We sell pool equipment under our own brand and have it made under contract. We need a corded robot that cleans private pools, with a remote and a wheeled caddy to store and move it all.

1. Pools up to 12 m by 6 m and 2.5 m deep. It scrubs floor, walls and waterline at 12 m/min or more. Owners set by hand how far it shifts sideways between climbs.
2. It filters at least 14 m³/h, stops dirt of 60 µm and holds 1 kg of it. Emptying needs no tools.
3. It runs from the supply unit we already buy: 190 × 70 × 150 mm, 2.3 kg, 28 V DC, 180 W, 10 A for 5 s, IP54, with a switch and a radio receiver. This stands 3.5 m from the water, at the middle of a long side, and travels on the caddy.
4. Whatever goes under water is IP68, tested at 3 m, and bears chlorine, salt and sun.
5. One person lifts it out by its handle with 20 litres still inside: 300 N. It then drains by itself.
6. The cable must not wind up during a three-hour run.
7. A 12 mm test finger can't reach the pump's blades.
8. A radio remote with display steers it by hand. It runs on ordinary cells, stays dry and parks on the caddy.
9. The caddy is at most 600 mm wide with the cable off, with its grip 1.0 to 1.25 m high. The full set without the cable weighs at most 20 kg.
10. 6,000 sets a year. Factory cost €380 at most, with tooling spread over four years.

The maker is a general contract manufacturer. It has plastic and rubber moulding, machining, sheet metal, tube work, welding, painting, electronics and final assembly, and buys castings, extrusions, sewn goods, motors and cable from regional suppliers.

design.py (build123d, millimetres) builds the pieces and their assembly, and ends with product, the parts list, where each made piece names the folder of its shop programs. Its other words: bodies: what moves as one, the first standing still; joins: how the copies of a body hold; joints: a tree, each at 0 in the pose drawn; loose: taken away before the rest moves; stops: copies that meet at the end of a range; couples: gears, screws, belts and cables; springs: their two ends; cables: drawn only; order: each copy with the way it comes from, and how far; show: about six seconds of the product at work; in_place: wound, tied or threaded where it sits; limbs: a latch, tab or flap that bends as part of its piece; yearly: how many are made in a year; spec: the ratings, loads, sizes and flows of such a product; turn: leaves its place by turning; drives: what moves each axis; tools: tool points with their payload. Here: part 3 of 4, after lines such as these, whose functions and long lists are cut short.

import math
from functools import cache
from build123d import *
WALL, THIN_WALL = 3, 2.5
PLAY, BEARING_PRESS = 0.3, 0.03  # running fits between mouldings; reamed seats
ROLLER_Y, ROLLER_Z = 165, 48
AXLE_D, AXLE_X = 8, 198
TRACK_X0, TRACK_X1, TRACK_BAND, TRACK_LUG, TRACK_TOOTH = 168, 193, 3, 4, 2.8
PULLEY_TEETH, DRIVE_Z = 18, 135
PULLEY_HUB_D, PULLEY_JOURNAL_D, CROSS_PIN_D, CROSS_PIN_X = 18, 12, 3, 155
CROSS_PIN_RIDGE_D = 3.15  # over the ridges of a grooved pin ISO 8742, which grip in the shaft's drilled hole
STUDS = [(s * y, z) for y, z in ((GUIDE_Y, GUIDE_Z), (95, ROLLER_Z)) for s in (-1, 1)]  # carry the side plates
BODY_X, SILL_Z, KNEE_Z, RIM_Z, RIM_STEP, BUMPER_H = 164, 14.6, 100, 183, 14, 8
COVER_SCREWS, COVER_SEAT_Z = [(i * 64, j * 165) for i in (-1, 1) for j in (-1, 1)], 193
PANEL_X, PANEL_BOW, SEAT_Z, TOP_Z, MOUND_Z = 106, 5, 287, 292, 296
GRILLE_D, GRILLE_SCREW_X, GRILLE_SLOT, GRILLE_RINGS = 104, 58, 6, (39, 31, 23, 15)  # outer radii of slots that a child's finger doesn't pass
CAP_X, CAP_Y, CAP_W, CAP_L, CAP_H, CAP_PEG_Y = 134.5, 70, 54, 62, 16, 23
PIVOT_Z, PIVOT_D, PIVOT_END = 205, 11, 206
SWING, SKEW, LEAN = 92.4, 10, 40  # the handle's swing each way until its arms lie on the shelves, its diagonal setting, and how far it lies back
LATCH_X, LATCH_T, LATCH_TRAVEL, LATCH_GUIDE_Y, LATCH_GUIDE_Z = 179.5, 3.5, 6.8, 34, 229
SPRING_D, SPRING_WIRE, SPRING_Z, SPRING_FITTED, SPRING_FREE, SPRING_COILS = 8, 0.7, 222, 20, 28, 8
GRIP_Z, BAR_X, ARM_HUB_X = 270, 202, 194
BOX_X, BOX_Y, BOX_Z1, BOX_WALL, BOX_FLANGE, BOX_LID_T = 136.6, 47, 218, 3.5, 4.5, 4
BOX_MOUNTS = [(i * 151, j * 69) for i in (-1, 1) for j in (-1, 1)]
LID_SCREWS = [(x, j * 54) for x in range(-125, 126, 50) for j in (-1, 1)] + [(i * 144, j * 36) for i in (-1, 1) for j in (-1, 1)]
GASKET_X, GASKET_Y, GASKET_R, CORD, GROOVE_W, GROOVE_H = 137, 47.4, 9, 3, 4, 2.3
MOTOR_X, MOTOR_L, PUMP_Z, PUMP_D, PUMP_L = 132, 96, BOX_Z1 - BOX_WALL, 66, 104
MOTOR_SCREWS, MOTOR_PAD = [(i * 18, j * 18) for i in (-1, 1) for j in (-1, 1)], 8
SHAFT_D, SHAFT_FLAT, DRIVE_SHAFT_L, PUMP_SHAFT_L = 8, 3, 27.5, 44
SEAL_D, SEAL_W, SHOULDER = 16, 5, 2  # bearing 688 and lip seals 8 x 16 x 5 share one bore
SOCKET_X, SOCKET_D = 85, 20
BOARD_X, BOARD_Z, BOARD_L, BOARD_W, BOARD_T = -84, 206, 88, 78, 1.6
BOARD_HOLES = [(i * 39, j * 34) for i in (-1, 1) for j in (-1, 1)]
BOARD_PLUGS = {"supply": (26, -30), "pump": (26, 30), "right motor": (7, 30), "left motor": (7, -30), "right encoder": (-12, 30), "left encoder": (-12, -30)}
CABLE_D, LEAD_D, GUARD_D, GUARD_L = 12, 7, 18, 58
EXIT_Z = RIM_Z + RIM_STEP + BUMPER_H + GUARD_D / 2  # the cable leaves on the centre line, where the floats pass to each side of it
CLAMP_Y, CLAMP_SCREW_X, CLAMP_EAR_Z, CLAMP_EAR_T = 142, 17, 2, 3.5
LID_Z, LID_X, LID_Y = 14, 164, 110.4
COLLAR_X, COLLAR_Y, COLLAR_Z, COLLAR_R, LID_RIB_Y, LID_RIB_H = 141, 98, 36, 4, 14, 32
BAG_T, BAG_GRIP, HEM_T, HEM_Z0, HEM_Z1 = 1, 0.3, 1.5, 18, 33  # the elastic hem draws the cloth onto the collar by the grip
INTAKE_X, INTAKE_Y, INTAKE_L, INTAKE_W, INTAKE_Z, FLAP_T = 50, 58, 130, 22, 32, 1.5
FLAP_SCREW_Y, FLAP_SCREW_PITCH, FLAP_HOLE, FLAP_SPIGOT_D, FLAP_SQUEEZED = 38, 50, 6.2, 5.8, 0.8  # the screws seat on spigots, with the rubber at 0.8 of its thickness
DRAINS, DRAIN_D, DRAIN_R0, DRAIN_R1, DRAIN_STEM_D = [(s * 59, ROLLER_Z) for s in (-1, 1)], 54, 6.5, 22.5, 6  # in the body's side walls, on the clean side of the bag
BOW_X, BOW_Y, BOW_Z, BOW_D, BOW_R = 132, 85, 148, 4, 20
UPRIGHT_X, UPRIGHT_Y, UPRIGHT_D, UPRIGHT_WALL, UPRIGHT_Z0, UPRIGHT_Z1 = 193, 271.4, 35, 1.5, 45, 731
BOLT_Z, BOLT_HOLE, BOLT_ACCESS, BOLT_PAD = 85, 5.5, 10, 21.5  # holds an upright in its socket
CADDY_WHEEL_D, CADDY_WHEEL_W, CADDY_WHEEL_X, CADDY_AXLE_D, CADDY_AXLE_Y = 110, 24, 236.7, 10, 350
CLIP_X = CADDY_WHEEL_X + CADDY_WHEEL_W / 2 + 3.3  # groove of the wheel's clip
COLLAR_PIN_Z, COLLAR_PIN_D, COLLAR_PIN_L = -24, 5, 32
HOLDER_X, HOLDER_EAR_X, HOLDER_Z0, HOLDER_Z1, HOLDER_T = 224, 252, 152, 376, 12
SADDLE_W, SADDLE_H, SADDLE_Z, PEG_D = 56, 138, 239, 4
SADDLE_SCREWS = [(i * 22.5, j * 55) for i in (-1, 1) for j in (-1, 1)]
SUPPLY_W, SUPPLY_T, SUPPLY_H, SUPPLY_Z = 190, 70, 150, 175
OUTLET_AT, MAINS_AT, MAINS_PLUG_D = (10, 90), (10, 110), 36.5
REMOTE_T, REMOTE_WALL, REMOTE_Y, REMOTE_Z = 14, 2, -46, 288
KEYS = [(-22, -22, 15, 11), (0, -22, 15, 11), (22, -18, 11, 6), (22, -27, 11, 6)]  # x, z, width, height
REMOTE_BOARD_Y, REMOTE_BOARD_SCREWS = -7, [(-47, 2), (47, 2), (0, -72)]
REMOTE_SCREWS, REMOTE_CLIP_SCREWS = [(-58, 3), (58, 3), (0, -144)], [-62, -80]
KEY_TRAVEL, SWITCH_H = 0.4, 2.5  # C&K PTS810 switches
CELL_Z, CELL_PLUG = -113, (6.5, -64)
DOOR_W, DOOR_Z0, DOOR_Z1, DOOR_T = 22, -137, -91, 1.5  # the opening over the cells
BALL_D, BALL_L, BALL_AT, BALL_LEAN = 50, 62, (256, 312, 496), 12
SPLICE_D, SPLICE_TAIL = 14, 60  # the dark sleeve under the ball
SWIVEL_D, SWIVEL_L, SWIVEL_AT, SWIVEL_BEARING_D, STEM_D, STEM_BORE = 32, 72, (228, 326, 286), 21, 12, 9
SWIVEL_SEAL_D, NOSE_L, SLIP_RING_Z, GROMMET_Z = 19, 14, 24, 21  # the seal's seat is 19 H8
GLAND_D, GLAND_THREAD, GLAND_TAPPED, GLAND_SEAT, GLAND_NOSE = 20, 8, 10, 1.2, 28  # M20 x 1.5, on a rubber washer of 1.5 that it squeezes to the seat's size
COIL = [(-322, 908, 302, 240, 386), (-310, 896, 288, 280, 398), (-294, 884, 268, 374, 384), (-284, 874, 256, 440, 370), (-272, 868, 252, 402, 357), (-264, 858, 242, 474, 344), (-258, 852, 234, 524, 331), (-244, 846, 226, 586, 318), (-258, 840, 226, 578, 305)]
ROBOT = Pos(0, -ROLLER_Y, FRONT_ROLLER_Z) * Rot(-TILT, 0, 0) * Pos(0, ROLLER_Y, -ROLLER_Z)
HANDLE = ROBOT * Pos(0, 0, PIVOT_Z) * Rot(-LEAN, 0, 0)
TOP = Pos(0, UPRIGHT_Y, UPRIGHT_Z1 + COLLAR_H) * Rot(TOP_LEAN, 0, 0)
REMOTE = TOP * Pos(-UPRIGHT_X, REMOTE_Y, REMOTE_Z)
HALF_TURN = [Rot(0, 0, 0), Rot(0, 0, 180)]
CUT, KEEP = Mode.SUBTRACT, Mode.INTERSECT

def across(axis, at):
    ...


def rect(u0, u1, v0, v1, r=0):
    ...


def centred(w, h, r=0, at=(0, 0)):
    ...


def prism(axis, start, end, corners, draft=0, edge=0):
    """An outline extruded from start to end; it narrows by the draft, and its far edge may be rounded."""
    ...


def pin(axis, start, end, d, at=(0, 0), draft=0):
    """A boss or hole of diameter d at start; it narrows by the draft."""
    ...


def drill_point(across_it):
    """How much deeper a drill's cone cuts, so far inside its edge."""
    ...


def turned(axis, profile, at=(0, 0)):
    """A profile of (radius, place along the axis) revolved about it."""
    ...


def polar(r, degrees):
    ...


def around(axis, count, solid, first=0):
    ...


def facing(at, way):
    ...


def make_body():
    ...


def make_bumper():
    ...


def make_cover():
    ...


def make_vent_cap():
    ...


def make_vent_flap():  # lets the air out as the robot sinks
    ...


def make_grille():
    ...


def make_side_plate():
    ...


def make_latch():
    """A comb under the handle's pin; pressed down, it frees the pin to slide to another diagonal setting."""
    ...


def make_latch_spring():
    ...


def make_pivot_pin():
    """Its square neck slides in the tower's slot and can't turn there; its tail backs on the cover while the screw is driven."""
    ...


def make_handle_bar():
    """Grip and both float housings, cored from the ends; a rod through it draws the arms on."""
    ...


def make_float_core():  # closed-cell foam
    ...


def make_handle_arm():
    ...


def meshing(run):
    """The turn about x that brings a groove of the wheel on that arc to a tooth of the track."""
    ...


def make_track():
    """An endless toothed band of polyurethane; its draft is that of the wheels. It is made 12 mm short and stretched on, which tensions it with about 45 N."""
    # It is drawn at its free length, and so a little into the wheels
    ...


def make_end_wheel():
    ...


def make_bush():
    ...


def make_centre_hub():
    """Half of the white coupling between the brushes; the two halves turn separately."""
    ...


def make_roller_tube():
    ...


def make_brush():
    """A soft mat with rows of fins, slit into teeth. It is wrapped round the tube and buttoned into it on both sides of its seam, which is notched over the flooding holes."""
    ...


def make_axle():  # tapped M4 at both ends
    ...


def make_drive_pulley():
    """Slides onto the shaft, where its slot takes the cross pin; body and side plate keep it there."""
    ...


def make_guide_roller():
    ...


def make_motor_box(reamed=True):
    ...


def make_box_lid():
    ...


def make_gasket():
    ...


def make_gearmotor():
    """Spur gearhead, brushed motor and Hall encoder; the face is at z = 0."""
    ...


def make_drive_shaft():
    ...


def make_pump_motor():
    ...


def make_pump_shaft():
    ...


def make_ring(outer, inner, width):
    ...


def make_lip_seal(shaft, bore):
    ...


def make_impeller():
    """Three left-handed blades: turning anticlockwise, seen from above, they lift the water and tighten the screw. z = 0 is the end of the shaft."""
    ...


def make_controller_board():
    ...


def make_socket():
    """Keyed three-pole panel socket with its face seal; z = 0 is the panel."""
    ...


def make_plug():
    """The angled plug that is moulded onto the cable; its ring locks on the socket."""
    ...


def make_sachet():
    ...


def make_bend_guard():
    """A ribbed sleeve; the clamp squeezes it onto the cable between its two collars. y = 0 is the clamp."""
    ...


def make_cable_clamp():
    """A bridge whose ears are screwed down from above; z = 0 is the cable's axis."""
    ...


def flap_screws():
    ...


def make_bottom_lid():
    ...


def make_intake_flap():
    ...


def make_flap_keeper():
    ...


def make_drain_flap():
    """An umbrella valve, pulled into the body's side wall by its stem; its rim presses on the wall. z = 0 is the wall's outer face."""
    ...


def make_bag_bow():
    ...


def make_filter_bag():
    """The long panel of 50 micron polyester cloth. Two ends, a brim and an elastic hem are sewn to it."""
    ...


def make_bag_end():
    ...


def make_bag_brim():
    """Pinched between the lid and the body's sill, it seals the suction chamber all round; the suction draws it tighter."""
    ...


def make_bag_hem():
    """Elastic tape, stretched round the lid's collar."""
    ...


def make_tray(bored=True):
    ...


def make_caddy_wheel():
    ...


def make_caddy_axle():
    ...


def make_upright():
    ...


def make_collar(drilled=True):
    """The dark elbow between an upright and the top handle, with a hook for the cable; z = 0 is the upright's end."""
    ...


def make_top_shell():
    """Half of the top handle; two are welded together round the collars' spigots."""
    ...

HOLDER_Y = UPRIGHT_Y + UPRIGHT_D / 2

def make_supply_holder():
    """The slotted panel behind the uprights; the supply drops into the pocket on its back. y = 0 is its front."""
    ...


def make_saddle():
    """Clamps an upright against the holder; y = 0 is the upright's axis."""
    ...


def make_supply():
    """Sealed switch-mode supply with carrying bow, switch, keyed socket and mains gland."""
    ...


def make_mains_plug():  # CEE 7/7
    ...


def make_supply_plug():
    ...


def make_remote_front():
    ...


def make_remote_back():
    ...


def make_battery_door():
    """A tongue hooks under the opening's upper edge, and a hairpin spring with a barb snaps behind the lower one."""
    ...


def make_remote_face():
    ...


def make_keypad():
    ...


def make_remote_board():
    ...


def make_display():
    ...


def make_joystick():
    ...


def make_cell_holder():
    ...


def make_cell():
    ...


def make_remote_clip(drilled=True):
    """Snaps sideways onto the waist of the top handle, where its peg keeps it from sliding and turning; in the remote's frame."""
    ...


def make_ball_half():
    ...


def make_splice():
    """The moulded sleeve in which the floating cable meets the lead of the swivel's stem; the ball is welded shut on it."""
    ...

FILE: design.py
GLAND_CORE = GLAND_D - 1.5
POTTING_CONE = [(10.2, SLIP_RING_Z), (10.1, 18), (GLAND_CORE / 2, 15)]  # narrows toward the gland
GLAND_NECK = [(GLAND_CORE / 2, GLAND_TAPPED), (GLAND_D / 2, GLAND_TAPPED)]


def make_swivel_housing(tapped=True):
    r = SWIVEL_D / 2
    neck = [*GLAND_NECK, (GLAND_D / 2, 0)] if tapped else [(GLAND_CORE / 2 - 0.25, 14), (GLAND_CORE / 2 - 0.5, 0)]
    with BuildPart() as housing:
        add(turned("z", [(13.2, 0), (r - 1.6, 22), (r, SWIVEL_L), (r - 3, SWIVEL_L), (r - 3.4, 50), (11.25, 42), (11.04, SLIP_RING_Z), *POTTING_CONE, *neck]))
    return housing.part


def make_housing_potting():
    """Resin round the cable's end and its joints to the slip ring; a pull on the cable wedges it in the housing's cone."""
    floor = GLAND_THREAD - GLAND_SEAT
    with BuildPart() as resin:
        add(turned("z", [*POTTING_CONE, *GLAND_NECK, (GLAND_D / 2, floor), (CABLE_D / 2, floor), (CABLE_D / 2, SLIP_RING_Z)]))
    return resin.part


def make_swivel_nose(reamed=True):
    r, seat, seal, hole = SWIVEL_D / 2, (SWIVEL_BEARING_D - BEARING_PRESS) / 2, SWIVEL_SEAL_D / 2, STEM_D / 2 + 0.5
    if reamed:
        bore = [(hole, 9.5 + drill_point(seal - 0.15 - hole)), (seal - 0.15, 9.5), (seal, 9.5), (seal, 4.5 + drill_point(10.35 - seal)), (10.35, 4.5), (seat, 4.5), (seat, -5.5)]
    else:
        bore = [(hole, 9.5), (seal - 0.5, 9.5), (seal - 0.4, 4.5), (seat - 0.5, 4.5), (seat - 0.3, -5.2)]
    with BuildPart() as nose:
        add(turned("z", [(11, -6), (r - 3.6, -6), (r - 3.11, -5), (r - 3.03, 0), (r, 0), (r - 0.1, 2), (r - 2.6, 8), (r - 4.2, 11.5), (r - 6.6, NOSE_L), (hole, NOSE_L), *bore]))
    return nose.part


def make_swivel_stem():
    """Turns in the nose; the lead is potted in its bore, behind a rubber grommet. z = 0 is the bearing's inner face."""
    r = STEM_D / 2
    with BuildPart() as stem:
        add(turned("z", [(STEM_BORE / 2, -3), (7.3, -3), (7.3, 0), (r, 0), (r, 29), (r - 1, 31), (STEM_BORE / 2, 31)]))
    return stem.part


def make_slip_ring():
    with BuildPart() as stator:
        add(pin("z", 0, 26, 22))
        add(pin("z", 26, 6, 7.6), mode=CUT)
    return stator.part


def make_slip_rotor():
    with BuildPart() as rotor:
        add([pin("z", 6.1, 26.2, 7.5), pin("z", 26.2, 50, STEM_BORE - 0.1)])
    return rotor.part


def make_stem_grommet():
    with BuildPart() as grommet:
        add(turned("z", [(LEAD_D / 2, GROMMET_Z), (STEM_BORE / 2 + 0.25, GROMMET_Z), (STEM_BORE / 2 + 0.25, 31), (STEM_D / 2, 31), (LEAD_D / 2 + 1, 41), (LEAD_D / 2, 41)]))
    return grommet.part


def make_gland():  # M20, for cables of 8 to 13
    r, bore = GLAND_D / 2, CABLE_D / 2
    with BuildPart() as gland:
        add(turned("z", [(bore, -GLAND_THREAD), (r, -GLAND_THREAD), (r, 6), (13, 6), (13, 21), (r, GLAND_NOSE), (bore, GLAND_NOSE)]))
        with BuildSketch():
            RegularPolygon(12, 6, major_radius=False)
            Circle(bore, mode=CUT)
        extrude(amount=4)
    return gland.part


# ======== Standard parts
def make_tapping_screw(d, length):
    with BuildPart() as screw:
        add(turned("z", [(0, -length), (0.1 * d, -length), (d / 2, 0.8 * d - length), (d / 2, 0), (0.95 * d, 0), (0.95 * d, 0.45 * d), (0.62 * d, 0.83 * d), (0, 0.83 * d)]))
        add([prism("z", 0.4 * d, d, centred(u * d, v * d)) for u, v in ((1, 0.2), (0.2, 1))], mode=CUT)
    return screw.part


def make_button_screw(length):
    with BuildPart() as screw:
        add(turned("z", [(0, -length), (1.55, -length), (2, 0.5 - length), (2, 0), (3.8, 0), (3.8, 0.4), (3.2, 1.3), (1.8, 2.2), (0, 2.2)]))
        with BuildSketch(Plane.XY.offset(0.9)):
            RegularPolygon(1.25, 6, major_radius=False)
        extrude(amount=2, mode=CUT)
    return screw.part


def make_cross_pin():
    """Three grooves raise ridges on its middle third, which hold it in the shaft; its plain ends drive the pulley."""
    r, length = CROSS_PIN_D / 2, PULLEY_HUB_D
    ridge = [(0, length / 3), (r, length / 3), (CROSS_PIN_RIDGE_D / 2, length / 2), (r, 2 * length / 3), (0, 2 * length / 3)]
    with BuildPart() as cross_pin:
        add(pin("z", 0, length, CROSS_PIN_D))
        chamfer(cross_pin.edges().filter_by(GeomType.CIRCLE), CROSS_PIN_D / 10)
        add(around("z", 3, turned("z", ridge) & prism("z", 0, length, rect(0, CROSS_PIN_D, -0.4, 0.4))))  # the grooves are left off
    return cross_pin.part


def make_cap_screw(length):  # M5
    with BuildPart() as screw:
        add(turned("z", [(0, -length), (2, -length), (2.5, 0.5 - length), (2.5, 0), (4.25, 0), (4.25, 5, 0.5), (0, 5)]))
        with BuildSketch(Plane.XY.offset(2.5)):
            RegularPolygon(2, 6, major_radius=False)
        extrude(amount=3, mode=CUT)
    return screw.part


def make_nut(flats, d, height):
    with BuildPart() as nut:
        with BuildSketch():
            RegularPolygon(flats / 2, 6, major_radius=False)
            Circle(d / 2, mode=CUT)
        extrude(amount=height)
    return nut.part


def make_lock_nut():  # M5, with its nylon collar
    with BuildPart() as nut:
        add([make_nut(8, 5, 4.7), turned("z", [(2.5, 4.7), (3.75, 4.7), (3.2, 6.2), (2.5, 6.2)])])
    return nut.part


def make_e_clip():
    with BuildPart() as clip:
        with BuildSketch():
            Circle(8)
            Circle(4, mode=CUT)
            Polygon((0, -3.2), (9, -3.9), (9, 3.9), (0, 3.2), align=None, mode=CUT)
        extrude(amount=1)
    return clip.part


# ======== Where things are
X, Y, Z = Vector(1, 0, 0), Vector(0, 1, 0), Vector(0, 0, 1)
SIDES = [ROBOT * side for side in HALF_TURN]  # right, left
CORNERS = [side * Pos(CAP_X, s * CAP_Y, SEAT_Z) for side in SIDES for s in (-1, 1)]
ROLLERS = [side * Pos(0, y, ROLLER_Z) * meshing(run) for side in SIDES for y, run in ((-ROLLER_Y, 9), (ROLLER_Y, 1))]
ROLLER_NAMES = ["right front", "right rear", "left rear", "left front"]
GUIDES = [side * Pos(0, *at) for side in SIDES for at in STUDS[:2]]
PULLEYS = [side * Pos(0, 0, DRIVE_Z) * meshing(5) for side in SIDES]
MOTORS = [side * Pos(0, 0, DRIVE_Z) * Location(across("x", MOTOR_X)) for side in SIDES] + [ROBOT * Pos(0, 0, PUMP_Z)]
SHAFT_END = ROBOT * Pos(0, 0, PUMP_Z + PUMP_SHAFT_L)
BOARD = ROBOT * Pos(BOARD_X, 0, BOARD_Z) * Rot(180, 0, 0)
SOCKET = ROBOT * Pos(SOCKET_X, 0, BOX_Z1)
CLAMP = ROBOT * Pos(0, CLAMP_Y, EXIT_Z)
ARMS = [HANDLE * side for side in HALF_TURN]
UPRIGHTS = [Pos(s * UPRIGHT_X, UPRIGHT_Y, 0) for s in (1, -1)]
CADDY_AXLE = Pos(0, CADDY_AXLE_Y, CADDY_WHEEL_D / 2)
SUPPLY = Pos(0, HOLDER_Y + HOLDER_T + 0.5 + SUPPLY_T / 2, SUPPLY_Z)
SUPPLY_PLUG = SUPPLY * facing((-SUPPLY_W / 2, *OUTLET_AT), -X)
MAINS_PLUG = facing((20, 440, MAINS_PLUG_D / 2), -X)
BALL = Pos(*BALL_AT) * Rot(0, BALL_LEAN, 0)
SWIVEL = Pos(*SWIVEL_AT)
SWIVEL_BEARING = SWIVEL * Pos(0, 0, SWIVEL_L - 0.5)

if __name__ == "__main__":
    screw_42, screw_35, short_35 = make_tapping_screw(4.2, 16), make_tapping_screw(3.5, 16), make_tapping_screw(3.5, 9.5)
    screw_35_13, screw_29, screw_22, short_22 = make_tapping_screw(3.5, 13), make_tapping_screw(2.9, 9.5), make_tapping_screw(2.2, 9.5), make_tapping_screw(2.2, 6.5)
    screw_m4, sealing_screw, washer_m4, washer_m10 = make_button_screw(12), make_button_screw(16), make_ring(9, 4.3, 0.8), make_ring(20, 10.5, 2)
    pivot_washer, cross_pin, collar_pin, upright_bolt, upright_nut = make_ring(14, 4.3, 1), make_cross_pin(), make_ring(COLLAR_PIN_D, 3.4, COLLAR_PIN_L), make_cap_screw(50), make_lock_nut()
    wide_washer, outer_688, inner_688, shaft_seal = make_ring(11, 3.7, 0.8), make_ring(16, 10.7, 5), make_ring(10.6, 8, 5), make_lip_seal(SHAFT_D, SEAL_D)
    cap, vent_flap, plate, latch, spring, pivot = make_vent_cap(), make_vent_flap(), make_side_plate(), make_latch(), make_latch_spring(), make_pivot_pin()
    arm, core, track, pulley, guide, axle = make_handle_arm(), make_float_core(), make_track(), make_drive_pulley(), make_guide_roller(), make_axle()
    brush, tube, wheel, hub, bush = make_brush(), make_roller_tube(), make_end_wheel(), make_centre_hub(), make_bush()
    gearmotor, drive_shaft, flap, keeper, drain_flap, bag_end, bow = make_gearmotor(), make_drive_shaft(), make_intake_flap(), make_flap_keeper(), make_drain_flap(), make_bag_end(), make_bag_bow()
    upright, collar, shell, saddle, caddy_wheel, e_clip, cell, ball_half = make_upright(), make_collar(), make_top_shell(), make_saddle(), make_caddy_wheel(), make_e_clip(), make_cell(), make_ball_half()
    assembly = Compound(children=[
        Pos(0, 0, 0) * make_tray(),  # Tray-1
        *[at * upright for at in UPRIGHTS],  # Upright
        *[at * side * facing((BOLT_PAD, 0, BOLT_Z), X) * upright_bolt for at, side in zip(UPRIGHTS, HALF_TURN)],  # Upright bolt
        *[at * side * facing((-BOLT_PAD, 0, BOLT_Z), -X) * upright_nut for at, side in zip(UPRIGHTS, HALF_TURN)],  # Upright nut
        CADDY_AXLE * make_caddy_axle(),  # Caddy axle-1
        *[CADDY_AXLE * side * Pos(CADDY_WHEEL_X, 0, 0) * caddy_wheel for side in HALF_TURN],  # Caddy wheel
        *[CADDY_AXLE * side * facing((CLIP_X - 2, 0, 0), X) * washer_m10 for side in HALF_TURN],  # Wheel washer
        *[CADDY_AXLE * side * Location(across("x", CLIP_X)) * e_clip for side in HALF_TURN],  # Wheel clip
        *[at * Pos(0, 0, UPRIGHT_Z1) * collar for at in UPRIGHTS],  # Collar
        *[at * facing((0, UPRIGHT_D / 2, UPRIGHT_Z1 + COLLAR_PIN_Z), -Y) * collar_pin for at in UPRIGHTS],  # Collar pin
        *[TOP * side * shell for side in HALF_TURN],  # Top shell
        Pos(0, HOLDER_Y, 0) * make_supply_holder(),  # Supply holder-1
        *[at * Pos(0, 0, SADDLE_Z) * Rot(0, turn, 0) * saddle for at, turn in zip(UPRIGHTS, (180, 0))],  # Saddle
        *[at * facing((u, UPRIGHT_D / 2 + WALL, SADDLE_Z + v), Y) * screw_35 for at in UPRIGHTS for u, v in SADDLE_SCREWS],  # Saddle screw
        SUPPLY * make_supply(),  # Supply-1
        SUPPLY_PLUG * make_supply_plug(),  # Supply plug-1
        MAINS_PLUG * make_mains_plug(),  # Mains plug-1
        REMOTE * make_remote_front(),  # Remote front-1
        REMOTE * make_remote_back(),  # Remote back-1
        REMOTE * make_battery_door(),  # Battery door-1
        REMOTE * make_remote_face(),  # Remote face-1
        REMOTE * make_keypad(),  # Keypad-1
        REMOTE * Location(across("y", REMOTE_BOARD_Y + BOARD_T)) * make_remote_board(),  # Remote board-1
        REMOTE * make_display(),  # Display-1
        REMOTE * make_joystick(),  # Joystick-1
        REMOTE * make_cell_holder(),  # Cell holder-1
        *[REMOTE * facing((s * 5.7, -5.65, CELL_Z - s * 22.15), Z * s) * cell for s in (-1, 1)],  # Cell
        *[REMOTE * facing((x, REMOTE_BOARD_Y + BOARD_T, z), Y) * short_22 for x, z in REMOTE_BOARD_SCREWS],  # Remote board screw
        *[REMOTE * facing((x, REMOTE_WALL, z), Y) * screw_22 for x, z in REMOTE_SCREWS],  # Remote screw
        REMOTE * make_remote_clip(),  # Remote clip-1

        *[REMOTE * facing((0, REMOTE_T - REMOTE_WALL, z), -Y) * screw_29 for z in REMOTE_CLIP_SCREWS],  # Clip screw
        *[BALL * Rot(turn, 0, 0) * ball_half for turn in (0, 180)],  # Ball half
        BALL * make_splice(),  # Splice-1
        SWIVEL * make_swivel_housing(),  # Swivel housing-1
        SWIVEL * Pos(0, 0, SWIVEL_L) * make_swivel_nose(),  # Swivel nose-1
        SWIVEL_BEARING * make_swivel_stem(),  # Swivel stem-1
        SWIVEL_BEARING * make_stem_grommet(),  # Stem grommet-1
        SWIVEL_BEARING * make_ring(SWIVEL_BEARING_D, 15, 5),  # Swivel bearing outer-1
        SWIVEL_BEARING * make_ring(14.9, STEM_D, 5),  # Swivel bearing inner-1
        SWIVEL_BEARING * Pos(0, 0, SEAL_W) * make_lip_seal(STEM_D, SWIVEL_SEAL_D),  # Swivel seal-1
        SWIVEL * Pos(0, 0, SLIP_RING_Z) * make_slip_ring(),  # Slip ring-1
        SWIVEL * Pos(0, 0, SLIP_RING_Z) * make_slip_rotor(),  # Slip ring rotor-1
        SWIVEL * facing((0, 0, -GLAND_SEAT), -Z) * make_gland(),  # Swivel gland-1
        SWIVEL * Pos(0, 0, -1.5) * make_ring(24, GLAND_D, 1.5),  # Gland seal-1
        SWIVEL * make_housing_potting(),  # Housing potting-1
        SWIVEL_BEARING * Pos(0, 0, 2.5) * make_ring(STEM_BORE, LEAD_D, GROMMET_Z - 2.5),  # Stem potting-1
        ROBOT * make_body(),  # Body-1
        ROBOT * make_bumper(),  # Bumper-1
        ROBOT * make_cover(),  # Cover-1
        *[ROBOT * facing((*at, COVER_SEAT_Z - WALL), -Z) * screw_42 for at in COVER_SCREWS],  # Cover screw
        *[at * cap for at in CORNERS],  # Vent cap
        *[at * vent_flap for at in CORNERS],  # Vent flap
        *[at * facing((0, 0, -WALL), -Z) * screw_35_13 for at in CORNERS],  # Cap screw
        ROBOT * Pos(0, 0, MOUND_Z) * make_grille(),  # Grille-1
        *[side * Pos(GRILLE_SCREW_X, 0, MOUND_Z + WALL) * screw_35_13 for side in SIDES],  # Grille screw
        *[side * plate for side in SIDES],  # Side plate
        *[side * facing((AXLE_X + WALL, *at), X) * screw_42 for side in SIDES for at in STUDS],  # Plate screw
        *[side * latch for side in SIDES],  # Latch
        *[side * Pos(LATCH_X, 0, SPRING_Z) * spring for side in SIDES],  # Latch spring
        *[side * facing((LATCH_X - 5.3, s * LATCH_GUIDE_Y, LATCH_GUIDE_Z), -X) * wide_washer for side in SIDES for s in (-1, 1)],  # Latch washer
        *[side * facing((LATCH_X - 6.1, s * LATCH_GUIDE_Y, LATCH_GUIDE_Z), -X) * short_35 for side in SIDES for s in (-1, 1)],  # Latch screw
        *[side * Pos(0, 0, PIVOT_Z) * pivot for side in SIDES],  # Pivot pin
        *[at * facing((PIVOT_END, 0, 0), X) * pivot_washer for at in ARMS],  # Pivot washer
        *[at * facing((PIVOT_END + 1, 0, 0), X) * screw_42 for at in ARMS],  # Pivot screw
        *[at * arm for at in ARMS],  # Handle arm
        HANDLE * make_handle_bar(),  # Handle bar-1
        *[at * core for at in ARMS],  # Float core
        HANDLE * Pos(0, 0, GRIP_Z) * axle,  # Tie rod-1
        *[at * facing((AXLE_X + WALL, 0, GRIP_Z), X) * screw_m4 for at in ARMS],  # Arm screw
        *[ROBOT * Pos(0, y, ROLLER_Z) * axle for y in (-ROLLER_Y, ROLLER_Y)],  # Axle
        *[at * facing((AXLE_X + WALL, 0, 0), X) * screw_m4 for at in ROLLERS],  # Axle screw
        *[at * brush for at in ROLLERS],  # Brush
        *[at * tube for at in ROLLERS],  # Roller tube
        *[at * wheel for at in ROLLERS],  # End wheel
        *[at * hub for at in ROLLERS],  # Centre hub
        *[at * bush for at in ROLLERS],  # Bush
        *[side * track for side in SIDES],  # Track
        *[at * pulley for at in PULLEYS],  # Drive pulley
        *[at * guide for at in GUIDES],  # Guide roller
        ROBOT * make_motor_box(),  # Motor box-1
        *[ROBOT * Pos(*at, KNEE_Z + BOX_FLANGE) * screw_42 for at in BOX_MOUNTS],  # Mount screw
        ROBOT * Pos(0, 0, KNEE_Z + GROOVE_H / 2) * make_gasket(),  # Gasket-1
        ROBOT * make_box_lid(),  # Box lid-1
        *[ROBOT * facing((*at, KNEE_Z - BOX_LID_T), -Z) * screw_35 for at in LID_SCREWS],  # Lid screw
        *[at * gearmotor for at in MOTORS[:2]],  # Gearmotor
        *[at * Location(across("x", MOTOR_X)) * drive_shaft for at in PULLEYS],  # Drive shaft
        *[at * Pos(CROSS_PIN_X, 0, -PULLEY_HUB_D / 2) * cross_pin for at in PULLEYS],  # Cross pin
        MOTORS[2] * make_pump_motor(),  # Pump motor-1
        MOTORS[2] * make_pump_shaft(),  # Pump shaft-1
        *[at * Pos(u, v, MOTOR_PAD) * sealing_screw for at in MOTORS for u, v in MOTOR_SCREWS],  # Motor screw
        *[at * Pos(0, 0, SHOULDER) * outer_688 for at in MOTORS],  # Shaft bearing outer
        *[at * Pos(0, 0, SHOULDER) * inner_688 for at in MOTORS],  # Shaft bearing inner
        *[at * Pos(0, 0, SHOULDER + k * SEAL_W) * shaft_seal for at in MOTORS for k in (1, 2)],  # Shaft seal
        SHAFT_END * make_impeller(),  # Impeller-1
        SHAFT_END * Pos(0, 0, WALL) * washer_m4,  # Impeller washer-1
        SHAFT_END * Pos(0, 0, WALL + 0.8) * screw_m4,  # Impeller screw-1
        BOARD * make_controller_board(),  # Controller board-1
        *[BOARD * Pos(*at, BOARD_T) * screw_29 for at in BOARD_HOLES],  # Board screw
        ROBOT * Pos(SOCKET_X, 0, KNEE_Z) * make_sachet(),  # Sachet-1
        SOCKET * make_socket(),  # Socket-1
        SOCKET * Pos(0, 0, -BOX_WALL - 5) * make_nut(26, SOCKET_D, 5),  # Socket nut-1
        SOCKET * make_plug(),  # Plug-1
        CLAMP * make_bend_guard(),  # Bend guard-1
        CLAMP * make_cable_clamp(),  # Cable clamp-1
        *[CLAMP * Pos(s * CLAMP_SCREW_X, 0, CLAMP_EAR_Z + CLAMP_EAR_T) * screw_35_13 for s in (-1, 1)],  # Clamp screw
        ROBOT * make_bottom_lid(),  # Bottom lid-1
        *[side * Pos(0, 0, INTAKE_Z) * flap for side in SIDES],  # Intake flap
        *[side * Pos(0, 0, INTAKE_Z + FLAP_T * FLAP_SQUEEZED) * keeper for side in SIDES],  # Flap keeper
        *[side * Pos(*at, INTAKE_Z + FLAP_T * FLAP_SQUEEZED + THIN_WALL) * screw_35_13 for side in SIDES for at in flap_screws()],  # Flap screw
        *[side * facing((BODY_X, *at), X) * drain_flap for side in SIDES for at in DRAINS],  # Drain flap
        *[side * Pos(0, BOW_Y, 0) * bow for side in SIDES],  # Bag bow
        ROBOT * make_filter_bag(),  # Filter bag-1
        *[side * Location(across("x", COLLAR_X - BAG_GRIP)) * bag_end for side in SIDES],  # Bag end
        ROBOT * Pos(0, 0, LID_Z) * make_bag_brim(),  # Bag brim-1
        ROBOT * make_bag_hem(),  # Bag hem-1
    ])


# ======== The product
def point(frame, *at):
    return [round(v, 3) for v in (frame * Pos(*at)).position]


def way(frame, direction):
    return [round(v, 6) for v in (frame * Pos(direction)).position - frame.position]


def copies(name, *numbers):
    return [f"{name}-{k}" for k in numbers]


def first(count, name, skip=0):
    return copies(name, *range(skip + 1, skip + count + 1))


def put(names, frame=Pos(), direction=None, travel=40):
    return {"put": [names] if isinstance(names, str) else names, **({"from": way(frame, direction), "travel": travel} if direction else {})}


def put_along(names, frame, *moves):
    return {"put": names, "path": [way(frame, move) for move in moves]}


def made(name, material, finish, **more):
    return {name: {"folder": name.lower().replace(" ", "_"), "material": material, "finish": finish, **more}}


def bought(names, what, finish="stainless steel", **more):
    return {name: {"bought": what, "finish": finish, **more} for name in names.split(", ")}


def thread(male, d, pitch, start, end, at=(0, 0)):
    return {"male": male, "d": d, "pitch": pitch, "from": [*at, start], "to": [*at, end]}


def hinge(name, on, frame, at, axis, **more):
    return {"name": name, "type": "hinge", "on": on, "moves": name, "at": point(frame, *at), "axis": way(frame, axis), **more}


def cable(d, finish, *stretches):
    """Each stretch is a body, a frame and its points; a point may end in its direction, or else it follows its neighbours."""
    stations = [(body, Vector(point(frame, *p[:3])), way(frame, p[3]) if len(p) > 3 else None) for body, frame, points in stretches for p in points]
    heading = lambda k: list((stations[min(k + 1, len(stations) - 1)][1] - stations[k][1]).normalized() + (stations[k][1] - stations[k - 1][1]).normalized())
    return {"d": d, "finish": finish, "through": [[body, list(at), given or heading(k)] for k, (body, at, given) in enumerate(stations)]}


def plugged(name, heading=-Z):
    """Where a lead meets the controller."""
    u, v = BOARD_PLUGS[name]
    return BOARD_X + u, -v, BOARD_Z - BOARD_T, heading


def coil_turns():
    """Clockwise from the left, over both hooks; the last turn ends at the right."""
    points = []
    for (left, top, right, bottom, y), following in zip(COIL, COIL[1:] + COIL[-1:]):
        centre = bottom + 0.38 * (top - bottom)
        for a in range(180, -180, -45):
            end, rz = (left, top - centre) if a >= 0 else (following[0], centre - bottom)
            u, v = polar(1, a)
            x0, rx = (end + right) / 2, (right - end) / 2
            points.append((x0 + rx * u, y + (following[4] - y) * max(-a, 0) / 180, centre + rz * v, Vector(rx * v, 0, -rz * u).normalized()))
    return points[:-4]


ORANGE, WHITE, BLUE, GREY, BLACK = "#f4601a plastic", "#f2f3f6 plastic", "#2b3185 plastic", "#5c6875 plastic", "#1c1c1f plastic"
PALE, NATURAL, CABLE_BLUE = "#cfcdd0 plastic", "#ece8dc plastic", "#3a74c8 rubber"
ACETAL, STAINLESS = "acetal (POM)", "stainless steel 316"
MOTOR_THREADS = [thread(False, 4, 0.7, 0, -10, at) for at in MOTOR_SCREWS]
AXLE_THREADS = [{"male": False, "d": 4, "pitch": 0.7, "from": [s * AXLE_X, 0, 0], "to": [s * (AXLE_X - 12), 0, 0]} for s in (-1, 1)]
GEARMOTOR = "DC gear motor 24 V 20 W, 60:1, 67 rpm, with Hall encoder and cross-drilled shaft"
PUMP_MOTOR = "DC motor 24 V 80 W, 2800 rpm, ball bearings"
SLIP_RING = "capsule slip ring 22 mm, 3 ways, 10 A"
SIDE_NAMES = ["right", "left"]
ROBOT_PIECES = {
    "Body": 1, "Bumper": 1, "Cover": 1, "Cover screw": 4, "Vent cap": 4, "Vent flap": 4, "Cap screw": 4, "Grille": 1, "Grille screw": 2, "Side plate": 2, "Plate screw": 8,
    "Latch spring": 2, "Latch washer": 4, "Latch screw": 4, "Axle": 2, "Axle screw": 4, "Track": 2, "Motor box": 1, "Mount screw": 4, "Gasket": 1, "Box lid": 1, "Lid screw": 16,
    "Gearmotor": 2, "Pump motor": 1, "Motor screw": 12, "Shaft bearing outer": 3, "Shaft seal": 6, "Controller board": 1, "Board screw": 4, "Sachet": 1, "Socket": 1, "Socket nut": 1,
    "Plug": 1, "Bend guard": 1, "Cable clamp": 1, "Clamp screw": 2, "Bottom lid": 1, "Intake flap": 2, "Flap keeper": 2, "Flap screw": 6, "Drain flap": 4,
    "Bag bow": 2, "Filter bag": 1, "Bag end": 2, "Bag brim": 1, "Bag hem": 1}
BAG_PANELS = ["Filter bag-1", *first(2, "Bag end")]


def roller_steps(k, outer):
    """One roller, built on its axle: k and outer are its right and left halves."""
    steps = [put(f"Axle-{k}")]
    for n in (k, outer):
        steps += [*(put(f"{name}-{n}", ROLLERS[n - 1], X, 210) for name in ("Centre hub", "Roller tube", "End wheel", "Bush")), {"put": [f"Brush-{n}"], "in_place": "wound"}]
    return {"group": f"roller {k}", "steps": steps}


def side_steps(k):
    """Pulley, guides, track and side plate with its latch, on one side."""
    side, two = SIDES[k - 1], (2 * k - 1, 2 * k)
    return [
        put(f"Drive pulley-{k}", side, X, 55), put(copies("Guide roller", *two), side, X, 40), put(f"Track-{k}", side, X, 45),
        {"group": f"latch {k}", "steps": [put(f"Latch-{k}"), put_along([f"Latch spring-{k}"], side, -Z * 4.5, -X * 20)]},
        {"group": f"side {k}", "steps": [put(f"Side plate-{k}"), put(f"@latch {k}", side, -X, 30), put(copies("Latch washer", *two), side, -X, 15), put(copies("Latch screw", *two), side, -X, 20), put(f"Pivot pin-{k}", side, -X, 40)]},
        put(f"@side {k}", side, X, 60), put(first(4, "Plate screw", 4 * k - 4), side, X, 25)]


product = {
    "name": "Pool cleaning robot on its caddy",
    "yearly": 6000,
    "pieces": {
        **made("Body", "ASA", ORANGE), **made("Bumper", "rubber EPDM", "#45474f rubber"), **made("Cover", "ASA", WHITE), **made("Vent cap", "ASA", BLUE), **made("Grille", "ASA", BLUE),
        **made("Vent flap", "rubber EPDM", "black rubber"), **made("Side plate", "ASA", BLUE), **made("Latch", "PBT-GF30", ORANGE), **made("Latch spring", "stainless steel 304", "stainless steel"),
        **made("Pivot pin", ACETAL, NATURAL), **made("Handle arm", "ASA", ORANGE), **made("Handle bar", "ASA", ORANGE), **made("Float core", "foam", "white foam"),
        **made("Axle", STAINLESS, "stainless steel", threads=AXLE_THREADS), **made("Tie rod", STAINLESS, "stainless steel", threads=AXLE_THREADS, folder="axle"),
        **made("Brush", "TPE", "#f8821c rubber"),
        **made("Roller tube", "PVC", ORANGE), **made("End wheel", ACETAL, WHITE), **made("Centre hub", ACETAL, WHITE), **made("Bush", ACETAL, NATURAL),
        **made("Track", "TPU", "#f4601a rubber"), **made("Drive pulley", ACETAL, NATURAL), **made("Guide roller", ACETAL, NATURAL),
        **made("Motor box", "PBT-GF30", BLACK), **made("Box lid", "PBT-GF30", BLACK), **made("Impeller", "PP-GF30", "#e6d9a0 plastic"), **made("Controller board", "FR4", "green"),
        **made("Bend guard", "rubber EPDM", "black rubber"), **made("Cable clamp", "PP-GF30", BLACK),
        **made("Bottom lid", "ASA", NATURAL), **made("Intake flap", "rubber EPDM", "black rubber"), **made("Flap keeper", "ASA", NATURAL), **made("Drain flap", "rubber EPDM", "black rubber"),
        **made("Bag bow", STAINLESS, "stainless steel"), **made("Filter bag", "fabric", "white fabric"), **made("Bag end", "fabric", "white fabric"), **made("Bag brim", "fabric", "white fabric"),
        **made("Tray", "PP", GREY), **made("Upright", "aluminium 6063-T6", "white paint"), **made("Caddy axle", "stainless steel 304", "stainless steel"), **made("Caddy wheel", "PP", BLACK),
        **made("Collar", "PA6-GF30", "#45454d plastic"), **made("Top shell", "ASA", WHITE), **made("Supply holder", "ASA", PALE), **made("Saddle", "ASA", PALE),
        **made("Remote front", "ASA", BLACK), **made("Remote back", "ASA", BLACK), **made("Remote face", "ASA", ORANGE), **made("Keypad", "silicone", "#4a4448 rubber"),
        **made("Remote board", "FR4", "green"), **made("Remote clip", "ASA", BLACK), **made("Battery door", "ASA", BLACK), **made("Ball half", "PP", "#8ea4ec plastic"),
        **made("Swivel housing", "PVC", WHITE, threads=[thread(False, GLAND_D, 1.5, 0, GLAND_TAPPED)]), **made("Swivel nose", "PVC", WHITE), **made("Swivel stem", STAINLESS, "stainless steel"),
        **bought("Gearmotor", GEARMOTOR, "zinc steel", material="steel", grams=850, threads=MOTOR_THREADS), **bought("Drive shaft", GEARMOTOR, material=STAINLESS, grams=18),
        **bought("Pump motor", PUMP_MOTOR, "zinc steel", material="steel", grams=1300, threads=MOTOR_THREADS),
        **bought("Pump shaft", PUMP_MOTOR, material=STAINLESS, grams=22, threads=[thread(False, 4, 0.7, PUMP_SHAFT_L, PUMP_SHAFT_L - 12)]),
        **bought("Shaft bearing outer, Shaft bearing inner", "BEARING 688"), **bought("Swivel bearing outer, Swivel bearing inner", "BEARING 6801"),
        **bought("Shaft seal", "rotary lip seal 8x16x5 NBR", "black rubber", material="rubber NBR", grams=1), **bought("Swivel seal", "rotary lip seal 12x19x5 NBR", "black rubber", material="rubber NBR", grams=1),
        **bought("Gasket", "endless O-ring cord seal 3 mm, EPDM", "black rubber", material="rubber EPDM", grams=6),
        **bought("Motor screw", "sealing screw M4x16, A4 stainless, with O-ring under the head", material=STAINLESS, grams=2, threads=[thread(True, 4, 0.7, 0, -16)]),
        **bought("Socket", "panel socket IP68, 3 poles 10 A, keyed, with face seal", BLACK, material="PA6", grams=18, threads=[thread(True, SOCKET_D, 1.5, 0, -12), thread(True, 22, 1.5, 4, 14)]),
        **bought("Socket nut", "lock nut M20x1.5", BLACK, material="PA6", grams=3, threads=[thread(False, SOCKET_D, 1.5, 0, 5)]),
        **bought("Plug", "angled cable plug IP68, 3 poles 10 A, keyed", BLACK, material="PA6", grams=30, threads=[thread(False, 22, 1.5, 5, 14)]),
        **bought("Sachet", "silica gel sachet 10 g", "#c9a070 paper", material="paper", grams=10),
        **bought("Supply", "sealed power supply unit 100-250 V AC to 28 V DC 180 W, 10 A peak for 5 s, IP54, with switch, fuse and radio receiver", PALE, material="ABS V0", grams=2300,
                 threads=[{"male": False, "d": 18, "pitch": 1, "from": [-SUPPLY_W / 2 - 12, *OUTLET_AT], "to": [-SUPPLY_W / 2, *OUTLET_AT]}]),
        **bought("Supply plug", "screw-locking cable plug IP68, 3 poles 10 A, keyed", BLACK, material="PA6", grams=25, threads=[thread(True, 18, 1, 1, 12)]),
        **bought("Mains plug", "mains plug CEE 7/7, moulded on its lead of 3 x 0.75 mm2", BLACK, material="PVC", grams=45),
        **bought("Slip ring", SLIP_RING, BLACK, material="PA6", grams=14), **bought("Slip ring rotor", SLIP_RING, BLACK, material="PA6", grams=4),
        **bought("Swivel gland", "cable gland M20 x 1.5, IP68, for cables of 8 to 13 mm", BLACK, material="PA6", grams=10, threads=[thread(True, GLAND_D, 1.5, 0, -GLAND_THREAD)]),
        **bought("Gland seal", "sealing washer 20 x 24 x 1.5, EPDM", "black rubber", material="rubber EPDM", grams=0.2),
        **bought("Housing potting", "polyurethane potting resin", BLACK, material="polyurethane", grams=3.5), **bought("Stem potting", "polyurethane potting resin for the stem", BLACK, material="polyurethane", grams=0.6),
        **bought("Bag hem", "elastic tape 15 mm, chlorine-proof", "white fabric", material="fabric", grams=11),
        **bought("Splice", "moulded in-line cable splice, 3 poles 10 A, for cables of 12 and 7 mm", "#33363c rubber", material="rubber EPDM", grams=10),
        **bought("Stem grommet", "sleeve grommet 7 x 9, EPDM", "black rubber", material="rubber EPDM", grams=2),
        **bought("Display", "LCD module 16 x 1, 3 V", "#3c4036 plastic", material="glass", grams=12), **bought("Joystick", "five-way navigation switch with knob", BLACK, material="PA6", grams=4),
        **bought("Cell holder", "two-cell battery holder, in series, with leads", BLACK, material="ABS", grams=6), **bought("Cell", "CELL AAA"),
        # all screws, pins and washers are A4 stainless; the M4 screws have a locking patch
        **bought("Cover screw, Plate screw, Pivot screw, Mount screw", "TAPPING 4.2x16"), **bought("Lid screw, Saddle screw", "TAPPING 3.5x16"),
        **bought("Cap screw, Grille screw, Clamp screw, Flap screw", "TAPPING 3.5x13"), **bought("Latch screw", "TAPPING 3.5x9.5"), **bought("Board screw, Clip screw", "TAPPING 2.9x9.5"),
        **bought("Remote screw", "TAPPING 2.2x9.5"), **bought("Remote board screw", "TAPPING 2.2x6.5"), **bought("Axle screw, Arm screw, Impeller screw", "ISO7380 M4x12"),
        **bought("Impeller washer", "ISO7089 M4"), **bought("Wheel washer", "ISO7089 M10"), **bought("Wheel clip", "DIN6799 8"),
        **bought("Cross pin", "centre-grooved pin ISO 8742 3 x 18", material=STAINLESS, grams=1), **bought("Upright bolt", "ISO4762 M5x50"), **bought("Upright nut", "ISO7040 M5"), **bought("Collar pin", "spring pin ISO 8752 5 x 32", material=STAINLESS, grams=2.7),
        **bought("Pivot washer", "wide washer 4.3 x 14 x 1", material=STAINLESS, grams=1), **bought("Latch washer", "wide washer DIN 9021 M3.5", material=STAINLESS, grams=0.5)},
    "bodies": {
        "caddy": ["Tray-1"],
        "robot": [copy for name, count in ROBOT_PIECES.items() for copy in first(count, name)],
        **{f"{side} drive": [f"{name}-{k}" for name in ("Drive shaft", "Shaft bearing inner", "Cross pin", "Drive pulley")] for k, side in enumerate(SIDE_NAMES, 1)},
        **{f"{corner} roller": [f"{name}-{k}" for name in ("End wheel", "Roller tube", "Brush", "Centre hub", "Bush")] for k, corner in enumerate(ROLLER_NAMES, 1)},
        **{f"{corner} guide": [f"Guide roller-{k}"] for k, corner in enumerate(ROLLER_NAMES, 1)},
        "pump": ["Pump shaft-1", "Shaft bearing inner-3", "Impeller-1", "Impeller washer-1", "Impeller screw-1"],
        "handle swing": ["Handle bar-1", "Tie rod-1", *first(2, "Handle arm"), *first(2, "Float core"), *first(2, "Arm screw")],
        "handle skew": [*first(2, "Pivot pin"), *first(2, "Pivot washer"), *first(2, "Pivot screw")],
        **{f"{side} latch": [f"Latch-{k}"] for k, side in enumerate(SIDE_NAMES, 1)},
        "ball float": ["Splice-1", *first(2, "Ball half")],
        "swivel shell": [f"{name}-1" for name in ("Swivel housing", "Swivel nose", "Swivel bearing outer", "Swivel seal", "Slip ring", "Swivel gland", "Gland seal", "Housing potting")],
        "swivel": ["Swivel stem-1", "Stem grommet-1", "Stem potting-1", "Swivel bearing inner-1", "Slip ring rotor-1"],
        **{f"{side} caddy wheel": [f"Caddy wheel-{k}"] for k, side in enumerate(SIDE_NAMES, 1)}},
    "joins": [
        *([f"Brush-{k}", f"Roller tube-{k}", "snap"] for k in range(1, 5)),
        *([f"Bush-{k}", f"End wheel-{k}", "press"] for k in range(1, 5)),  # the side plate keeps its flange in
        *([copy, "Motor box-1", "press"] for copy in first(3, "Shaft bearing outer") + first(6, "Shaft seal")),  # the water pushes them onto the bore's shoulder
        *([f"Cross pin-{k}", f"Drive shaft-{k}", "press"] for k in (1, 2)),
        ["Sachet-1", "Box lid-1", "glue"], ["Bottom lid-1", "Body-1", "snap"],
        *([panel, other, "sew"] for panel in BAG_PANELS for other in ("Bag brim-1", "Bag hem-1")), *(["Filter bag-1", end, "sew"] for end in first(2, "Bag end")),
        ["Filter bag-1", "Bottom lid-1", "clamp"],  # by its elastic hem
        *([f"Bag bow-{k}", "Bottom lid-1", "press"] for k in (1, 2)), *([flap, "Body-1", "snap"] for flap in first(4, "Drain flap")),
        *([f"Wheel clip-{k}", "Caddy axle-1", "snap"] for k in (1, 2)),
        *([f"Collar pin-{k}", f"Upright-{k}", "press"] for k in (1, 2)), ["Top shell-1", "Top shell-2", "weld"], ["Supply-1", "Supply holder-1", "rests"],
        ["Remote face-1", "Remote front-1", "glue"], ["Display-1", "Remote board-1", "solder"], ["Joystick-1", "Remote board-1", "solder"], ["Cell holder-1", "Remote front-1", "glue"],
        ["Battery door-1", "Remote back-1", "snap"],
        *([f"Cell-{k}", "Cell holder-1", "snap"] for k in (1, 2)), *(["Remote clip-1", shell, "snap"] for shell in first(2, "Top shell")), ["Ball half-1", "Ball half-2", "weld"],
        *([half, "Splice-1", "press"] for half in first(2, "Ball half")),
        ["Swivel nose-1", "Swivel housing-1", "glue"], ["Slip ring-1", "Swivel housing-1", "glue"], ["Swivel bearing outer-1", "Swivel nose-1", "press"], ["Swivel seal-1", "Swivel nose-1", "press"],
        ["Swivel bearing inner-1", "Swivel stem-1", "press"], ["Slip ring rotor-1", "Swivel stem-1", "glue"],
        ["Stem grommet-1", "Swivel stem-1", "press"], ["Stem potting-1", "Swivel stem-1", "glue"], ["Housing potting-1", "Swivel housing-1", "glue"]],
    "joints": [
        {"name": "off the caddy", "type": "slide", "on": "caddy", "moves": "robot", "at": point(ROBOT, 0, 0, 0), "axis": [0, -0.6, 0.8], "range": [0, 160], "loose": True},
        *(hinge(f"{side} drive", "robot", ROBOT, (s * MOTOR_X, 0, DRIVE_Z), X) for side, s in zip(SIDE_NAMES, (1, -1))),
        *(hinge(f"{corner} roller", "robot", at, (TRACK_X0, 0, 0), X * s) for corner, at, s in zip(ROLLER_NAMES, ROLLERS, (1, 1, -1, -1))),
        *(hinge(f"{corner} guide", "robot", at, (TRACK_X0 + 12, 0, 0), X * s) for corner, at, s in zip(ROLLER_NAMES, GUIDES, (1, 1, -1, -1))),
        hinge("pump", "robot", ROBOT, (0, 0, PUMP_Z), Z),
        *({"name": f"{side} latch", "type": "slide", "on": "robot", "moves": f"{side} latch", "at": point(at, LATCH_X, 0, LATCH_GUIDE_Z), "axis": way(at, -Z), "range": [0, LATCH_TRAVEL]} for side, at in zip(SIDE_NAMES, SIDES)),
        hinge("handle skew", "robot", HANDLE * Rot(LEAN, 0, 0), (0, 0, 0), Z, range=[-SKEW, SKEW], after={"right latch": LATCH_TRAVEL, "left latch": LATCH_TRAVEL}, holds_by=["Latch-1", "Pivot pin-1"]),
        hinge("handle swing", "handle skew", HANDLE, (ARM_HUB_X + 6, 0, 0), X, range=[LEAN - SWING, LEAN + SWING], holds_by="load"),
        # ball float and swivel dangle on the cable
        hinge("ball float", "caddy", BALL, (0, 0, 10), Z, slack=True), hinge("swivel shell", "caddy", SWIVEL, (0, 0, 0), Z, slack=True),
        hinge("swivel", "swivel shell", SWIVEL_BEARING, (0, 0, 0), Z),
        *(hinge(f"{side} caddy wheel", "caddy", CADDY_AXLE, (s * CADDY_WHEEL_X, 0, 0), X) for side, s in zip(SIDE_NAMES, (1, -1)))],
    "stops": [{"joint": f"{side} latch", "at": at, "between": [f"Latch-{k}", f"Side plate-{k}"]} for k, side in enumerate(SIDE_NAMES, 1) for at in (0, LATCH_TRAVEL)]
    + [{"joint": "handle swing", "at": LEAN + s * SWING, "between": ["Handle arm-1", "Side plate-1"]} for s in (-1, 1)],
    "couples": [
        *({"follows": f"{corner} roller", "drive": f"{corner.split()[0]} drive", "between": [f"End wheel-{k}", f"Drive pulley-{(k + 1) // 2}"], "belt": f"Track-{(k + 1) // 2}"} for k, corner in enumerate(ROLLER_NAMES, 1)),
        *({"follows": f"{corner} guide", "drive": f"{corner.split()[0]} drive", "between": [f"Guide roller-{k}", f"Drive pulley-{(k + 1) // 2}"], "belt": f"Track-{(k + 1) // 2}", "crossed": True} for k, corner in enumerate(ROLLER_NAMES, 1))],
    "limbs": [{"name": f"{side} intake", "of": f"Intake flap-{k}", "box": [[-20, FLAP_SCREW_Y + 6, -1], [120, 80, 3]], "at": point(at, INTAKE_X, FLAP_SCREW_Y + 6, INTAKE_Z + FLAP_T), "axis": way(at, X), "range": [0, 60]}
              for k, (side, at) in enumerate(zip(SIDE_NAMES, SIDES), 1)]
    + [{"name": f"key {k}", "of": "Keypad-1", "box": [[x - w / 2 - 0.1, -REMOTE_T - 4, z - h / 2 - 0.1], [x + w / 2 + 0.1, REMOTE_BOARD_Y - 2, z + h / 2 + 0.1]],
        "at": point(REMOTE, x, REMOTE_WALL - REMOTE_T, z + h / 2), "axis": way(REMOTE, X), "range": [0, round(math.degrees(2 * KEY_TRAVEL / h), 1)]} for k, (x, z, w, h) in enumerate(KEYS, 1)],
    "springs": [{"copy": f"Latch spring-{k}", "from": ["robot", point(at, LATCH_X, 0, SPRING_Z)], "to": [f"{side} latch", point(at, LATCH_X, 0, SPRING_Z + SPRING_FITTED)]} for k, (side, at) in enumerate(zip(SIDE_NAMES, SIDES), 1)],
    "drives": [
        *({"joint": f"{side} drive", "by": [f"Gearmotor-{k}", f"Drive shaft-{k}"], "rated": 2.4, "peak": 6, "speed": 400} for k, side in enumerate(SIDE_NAMES, 1)),
        {"joint": "pump", "by": ["Pump motor-1", "Pump shaft-1"], "rated": 0.27, "peak": 0.6, "speed": 16800}],
    "tools": [{"on": "Bottom lid-1", "at": point(ROBOT, 0, 0, INTAKE_Z), "payload_kg": 1}],  # dirt in the bag
    # Rails: 28 V DC from the supply, whose switch is the stop: 6.4 A for good and 10 A for 5 s, where it limits. By plug, floating cable (plus and minus of 1.5 mm2, data), slip ring,
    #        plug and socket, all for 10 A, to J1 and the time-lag fuse F1 of 8 A. At the motors' ratings the rail carries 6.1 A, and 9.8 A with both drives at their limit as well.
    #        5 V, 0.1 A, from U1 on the controller, for the microcontroller U2, U7 and the encoders, and by U6 3.3 V for the tilt sensor U5, whose bus has level shifters Q2 and Q3.
    #        Remote: 3 V, 50 mA, from two AAA cells by its fuse F1; after two idle minutes it sleeps, and its Q1 cuts the display off.
    # Right and left gearmotor: H-bridges U3 and U4 (1.2 A, limited to 2.9 A), leads to J2 and J3; their Hall encoders: leads to J5 and J6, inputs of U2.
    # Pump motor: transistor Q1 with its shunt and the amplifier U7 (4 A; it senses a full bag and a dry run), lead to J4. U2's comparator ends each pulse at 8.9 A, the peak torque. The pump takes that only
    #        as it starts, before the drives do, or stalled, when its short pulses draw 2 A from the rail. All three are pulsed down to 24 V, and further if U2 sees the rail sag.
    # No two plugs on the controller are alike. All go in while the box is empty; the leads reach its mouth, where the motors are plugged.
    "cables": [
        cable(LEAD_D, "black rubber", ("caddy", SUPPLY, [(SUPPLY_W / 2 + 20, *MAINS_AT, X)]), ("caddy", Pos(), [(165, 360, 255), (168, 388, 185), (135, 405, 100), (85, 430, 30)]), ("caddy", MAINS_PLUG, [(0, 0, 0, Z)])),
        cable(CABLE_D, CABLE_BLUE, ("caddy", SUPPLY_PLUG, [(0, 0, 50, Z)]),
              ("caddy", Pos(), [(-192, 350, 215, -Z), (-172, 398, 130), (-198, 428, 58, -X), (-258, 428, 67), (-327, 408, 154), (-346, 390, 270), (-328, 386, 400), *coil_turns(), (244, 303, 640), (266, 310, 580)]),
              ("ball float", BALL, [(0, 0, BALL_L / 2, -Z), (0, 0, 10, -Z)])),
        cable(LEAD_D, "#33363c rubber", ("ball float", BALL, [(0, 0, -10, -Z), (0, 0, -SPLICE_TAIL, -Z)]), ("swivel", SWIVEL_BEARING, [(0, 0, 41, -Z), (0, 0, 2.5, -Z)])),
        # from the swivel it loops over the ground and comes back in front of the right upright, so that it lifts off the caddy with the robot
        cable(CABLE_D, CABLE_BLUE, ("swivel shell", SWIVEL, [(0, 0, SLIP_RING_Z, -Z), (0, 0, -GLAND_NOSE - 10, -Z)]),
              ("caddy", Pos(), [(234, 338, 185), (252, 368, 128), (292, 412, 82), (358, 432, 48), (420, 382, 18), (440, 315, 7, -Y), (390, 254, 12), (322, 240, 52), (262, 236, 114), (200, 236, 152), (130, 246, 196), (48, 268, 238, Vector(-4, 0, 1))]),
              ("robot", CLAMP, [(0, GUARD_L, 0, -Y), (0, -12, 0, -Y)]), ("robot", SOCKET, [(0, 26, 27, -Y)])),
        cable(5, "black rubber", ("robot", ROBOT, [(SOCKET_X, 0, BOX_Z1 - 12, -Z), (SOCKET_X - 22, 28, 182), (0, 38, 176, -X), (-40, 34, 178), plugged("supply", Z)])),
        *(cable(d, finish, ("robot", ROBOT, [plugged(f"right {what}"), (x, -37, z), (0, -38, z, X), (30, -33, z + 10), (46, 2 * y - 8, DRIVE_Z + 48), (52, y, DRIVE_Z + 28, -Z)])) for what, d, finish, x, y, z in (("motor", 4, "red rubber", -52, -5, 176), ("encoder", 3, "white rubber", -70, 5, 169))),
        *(cable(d, finish, ("robot", ROBOT, [plugged(f"left {what}"), (x, 30, z, -X), (-126, 4, z, -Y), (-100, -24, z, X), (-70, v, 182), (-52, y, DRIVE_Z + 28, -Z)]))
          for what, d, finish, x, y, z, v in (("motor", 4, "red rubber", -98, 5, 178, -8), ("encoder", 3, "white rubber", -110, -5, 170, -18))),
        cable(4, "red rubber", ("robot", ROBOT, [plugged("pump"), (-50, -31, 160, -Z), (-36, -35, 128), (-6, -35, PUMP_Z + 9 - PUMP_L, X)])),
        *(cable(1.2, finish, ("caddy", REMOTE, [(CELL_PLUG[0] + s, -3, CELL_Z + 26, Z), (CELL_PLUG[0] + s, 3, CELL_PLUG[1] - 7), (CELL_PLUG[0], REMOTE_BOARD_Y + BOARD_T, CELL_PLUG[1] + s, -Y)])) for s, finish in ((1, "red rubber"), (-1, "black rubber")))],
    "order": [
        put("Tray-1"), put(first(2, "Upright"), direction=Z, travel=100), put("Caddy axle-1", direction=X, travel=520),
        *(step for k, s in ((1, 1), (2, -1)) for step in (put(f"Upright bolt-{k}", direction=X * s, travel=65), put_along([f"Upright nut-{k}"], Pos(), -X * s * 9, -Z * 70))),
        *(step for k, s in ((1, 1), (2, -1)) for step in (put(f"Caddy wheel-{k}", direction=X * s), put(f"Wheel washer-{k}", direction=X * s), put(f"Wheel clip-{k}", direction=-Y * s, travel=20))),
        put(first(2, "Collar"), direction=Z, travel=60), put(first(2, "Collar pin"), direction=Y, travel=40), put("Top shell-2", TOP, Y, 30), put("Top shell-1", TOP, -Y, 30),
        put("Supply holder-1", direction=Y), put(first(2, "Saddle"), direction=-Y, travel=50), put(first(8, "Saddle screw"), direction=Y, travel=25),
        put("Supply-1", direction=Z, travel=220), put("Supply plug-1", direction=-X, travel=20), put("Mains plug-1", direction=Y),
        {"group": "remote board", "steps": [put("Remote board-1"), put(["Display-1", "Joystick-1"], REMOTE, -Y, 20)]},
        {"group": "remote back", "steps": [put("Remote back-1"), put("Remote clip-1", REMOTE, Y, 20), put(first(2, "Clip screw"), REMOTE, -Y, 25)]},
        {"group": "remote", "steps": [
            put("Remote front-1"), put("Remote face-1", REMOTE, -Y, 10), put("Keypad-1", REMOTE, Y, 25), put("@remote board", REMOTE, Y, 35), put(first(3, "Remote board screw"), REMOTE, Y, 20),
            put("Cell holder-1", REMOTE, Y, 20), put(first(2, "Cell"), REMOTE, Y, 20), put("@remote back", REMOTE, Y, 20), put(first(3, "Remote screw"), REMOTE, Y, 30),
            {**put("Battery door-1", REMOTE * Rot(25, 0, 0), Y - Z, 20), "turn": {"at": point(REMOTE, 0, REMOTE_T, DOOR_Z1 + 2), "axis": way(REMOTE, X), "angle": 25}}]},
        put("@remote", REMOTE, -X, 50),
        # the ball halves, the swivel and the bend guard are threaded on the cable before its plugs are fitted
        {"group": "ball float", "steps": [put("Splice-1"), put("Ball half-2", BALL, -Z, 70), put("Ball half-1", BALL, Z, 40)]}, put("@ball float", BALL, Y, 80),
        # the bearing is pressed onto the bare stem by its inner ring, and then into the nose by its outer ring, past the stem's flange
        {"group": "swivel stem", "steps": [put("Swivel stem-1"), put(["Swivel bearing outer-1", "Swivel bearing inner-1"], SWIVEL, Z, 40)]},
        {"group": "swivel nose", "steps": [put("Swivel nose-1"), put("Swivel seal-1", SWIVEL, -Z, 20), put("@swivel stem", SWIVEL, -Z, 45)]},
        {"group": "swivel", "steps": [
            put("Swivel housing-1"), put(["Slip ring-1", "Slip ring rotor-1"], SWIVEL, Z, 55), put("@swivel nose", SWIVEL, Z, 20), {"put": ["Stem potting-1"], "in_place": "poured"}, put("Stem grommet-1", SWIVEL, Z, 35),
            {"put": ["Housing potting-1"], "in_place": "poured"}, put("Gland seal-1", SWIVEL, -Z, 10), put("Swivel gland-1", SWIVEL, -Z, 15)]},
        put("@swivel", direction=X, travel=80),

        {"group": "motor unit", "steps": [
            # the bearings are pressed into the empty box, on a mandrel behind each boss; the motors' shafts slide through them
            put("Motor box-1"), *(put([f"Shaft bearing outer-{k}", f"Shaft bearing inner-{k}"], at, Z, 25) for k, at in enumerate(MOTORS, 1)),
            put("Socket-1", ROBOT, Z, 20), put("Socket nut-1", ROBOT, -Z, 125), put("Controller board-1", ROBOT, -Z, 120), put(first(4, "Board screw"), ROBOT, -Z, 125),
            *(put_along([f"Gearmotor-{k}", f"Drive shaft-{k}"], side, -X * 30, -Z * 75) for k, side in enumerate(SIDES, 1)), put(["Pump motor-1", "Pump shaft-1"], ROBOT, -Z, 170),
            *(put(first(4, "Motor screw", 4 * k), at, Z, 30) for k, at in enumerate(MOTORS)),
            # the greased seals are pushed over the shafts' tapers, onto the bearings' outer rings
            *(step for k, at in enumerate(MOTORS, 1) for step in (put(f"Shaft seal-{2 * k - 1}", at, Z, 45), put(f"Shaft seal-{2 * k}", at, Z, 40))),
            *(put(f"Cross pin-{k}", at, Z, 18) for k, at in enumerate(PULLEYS, 1)), put("Gasket-1", ROBOT, -Z, 15),
            {"group": "box lid", "steps": [put("Box lid-1"), put("Sachet-1", ROBOT, Z, 15)]}, put("@box lid", ROBOT, -Z, 20), put(first(16, "Lid screw"), ROBOT, -Z, 25),
            put("Impeller-1", ROBOT, Z, 30), put("Impeller washer-1", ROBOT, Z, 10), put("Impeller screw-1", ROBOT, Z, 20)]},
        {"group": "cover", "steps": [put("Cover-1"), put(first(4, "Vent flap"), ROBOT, Z, 20), put(first(4, "Vent cap"), ROBOT, Z, 20), put(first(4, "Cap screw"), ROBOT, -Z, 120), put("Grille-1", ROBOT, Z, 15), put(first(2, "Grille screw"), ROBOT, Z, 20)]},
        roller_steps(1, 4), roller_steps(2, 3),
        {"group": "handle bar", "steps": [put("Handle bar-1"), *(put(f"Float core-{k}", at, X, 135) for k, at in enumerate(ARMS, 1))]},
        {"group": "bag", "steps": [put("Filter bag-1"), *(put(f"Bag end-{k}", side, X, 20) for k, side in enumerate(SIDES, 1)), put("Bag hem-1", ROBOT, -Z, 25), put("Bag brim-1", ROBOT, -Z, 10)]},
        {"group": "bottom lid", "steps": [
            put("Bottom lid-1"), put(first(2, "Intake flap"), ROBOT, Z, 20), put(first(2, "Flap keeper"), ROBOT, Z, 20), put(first(6, "Flap screw"), ROBOT, Z, 25), put(first(2, "Bag bow"), ROBOT, Z, 40), put("@bag", ROBOT, Z, 150)]},
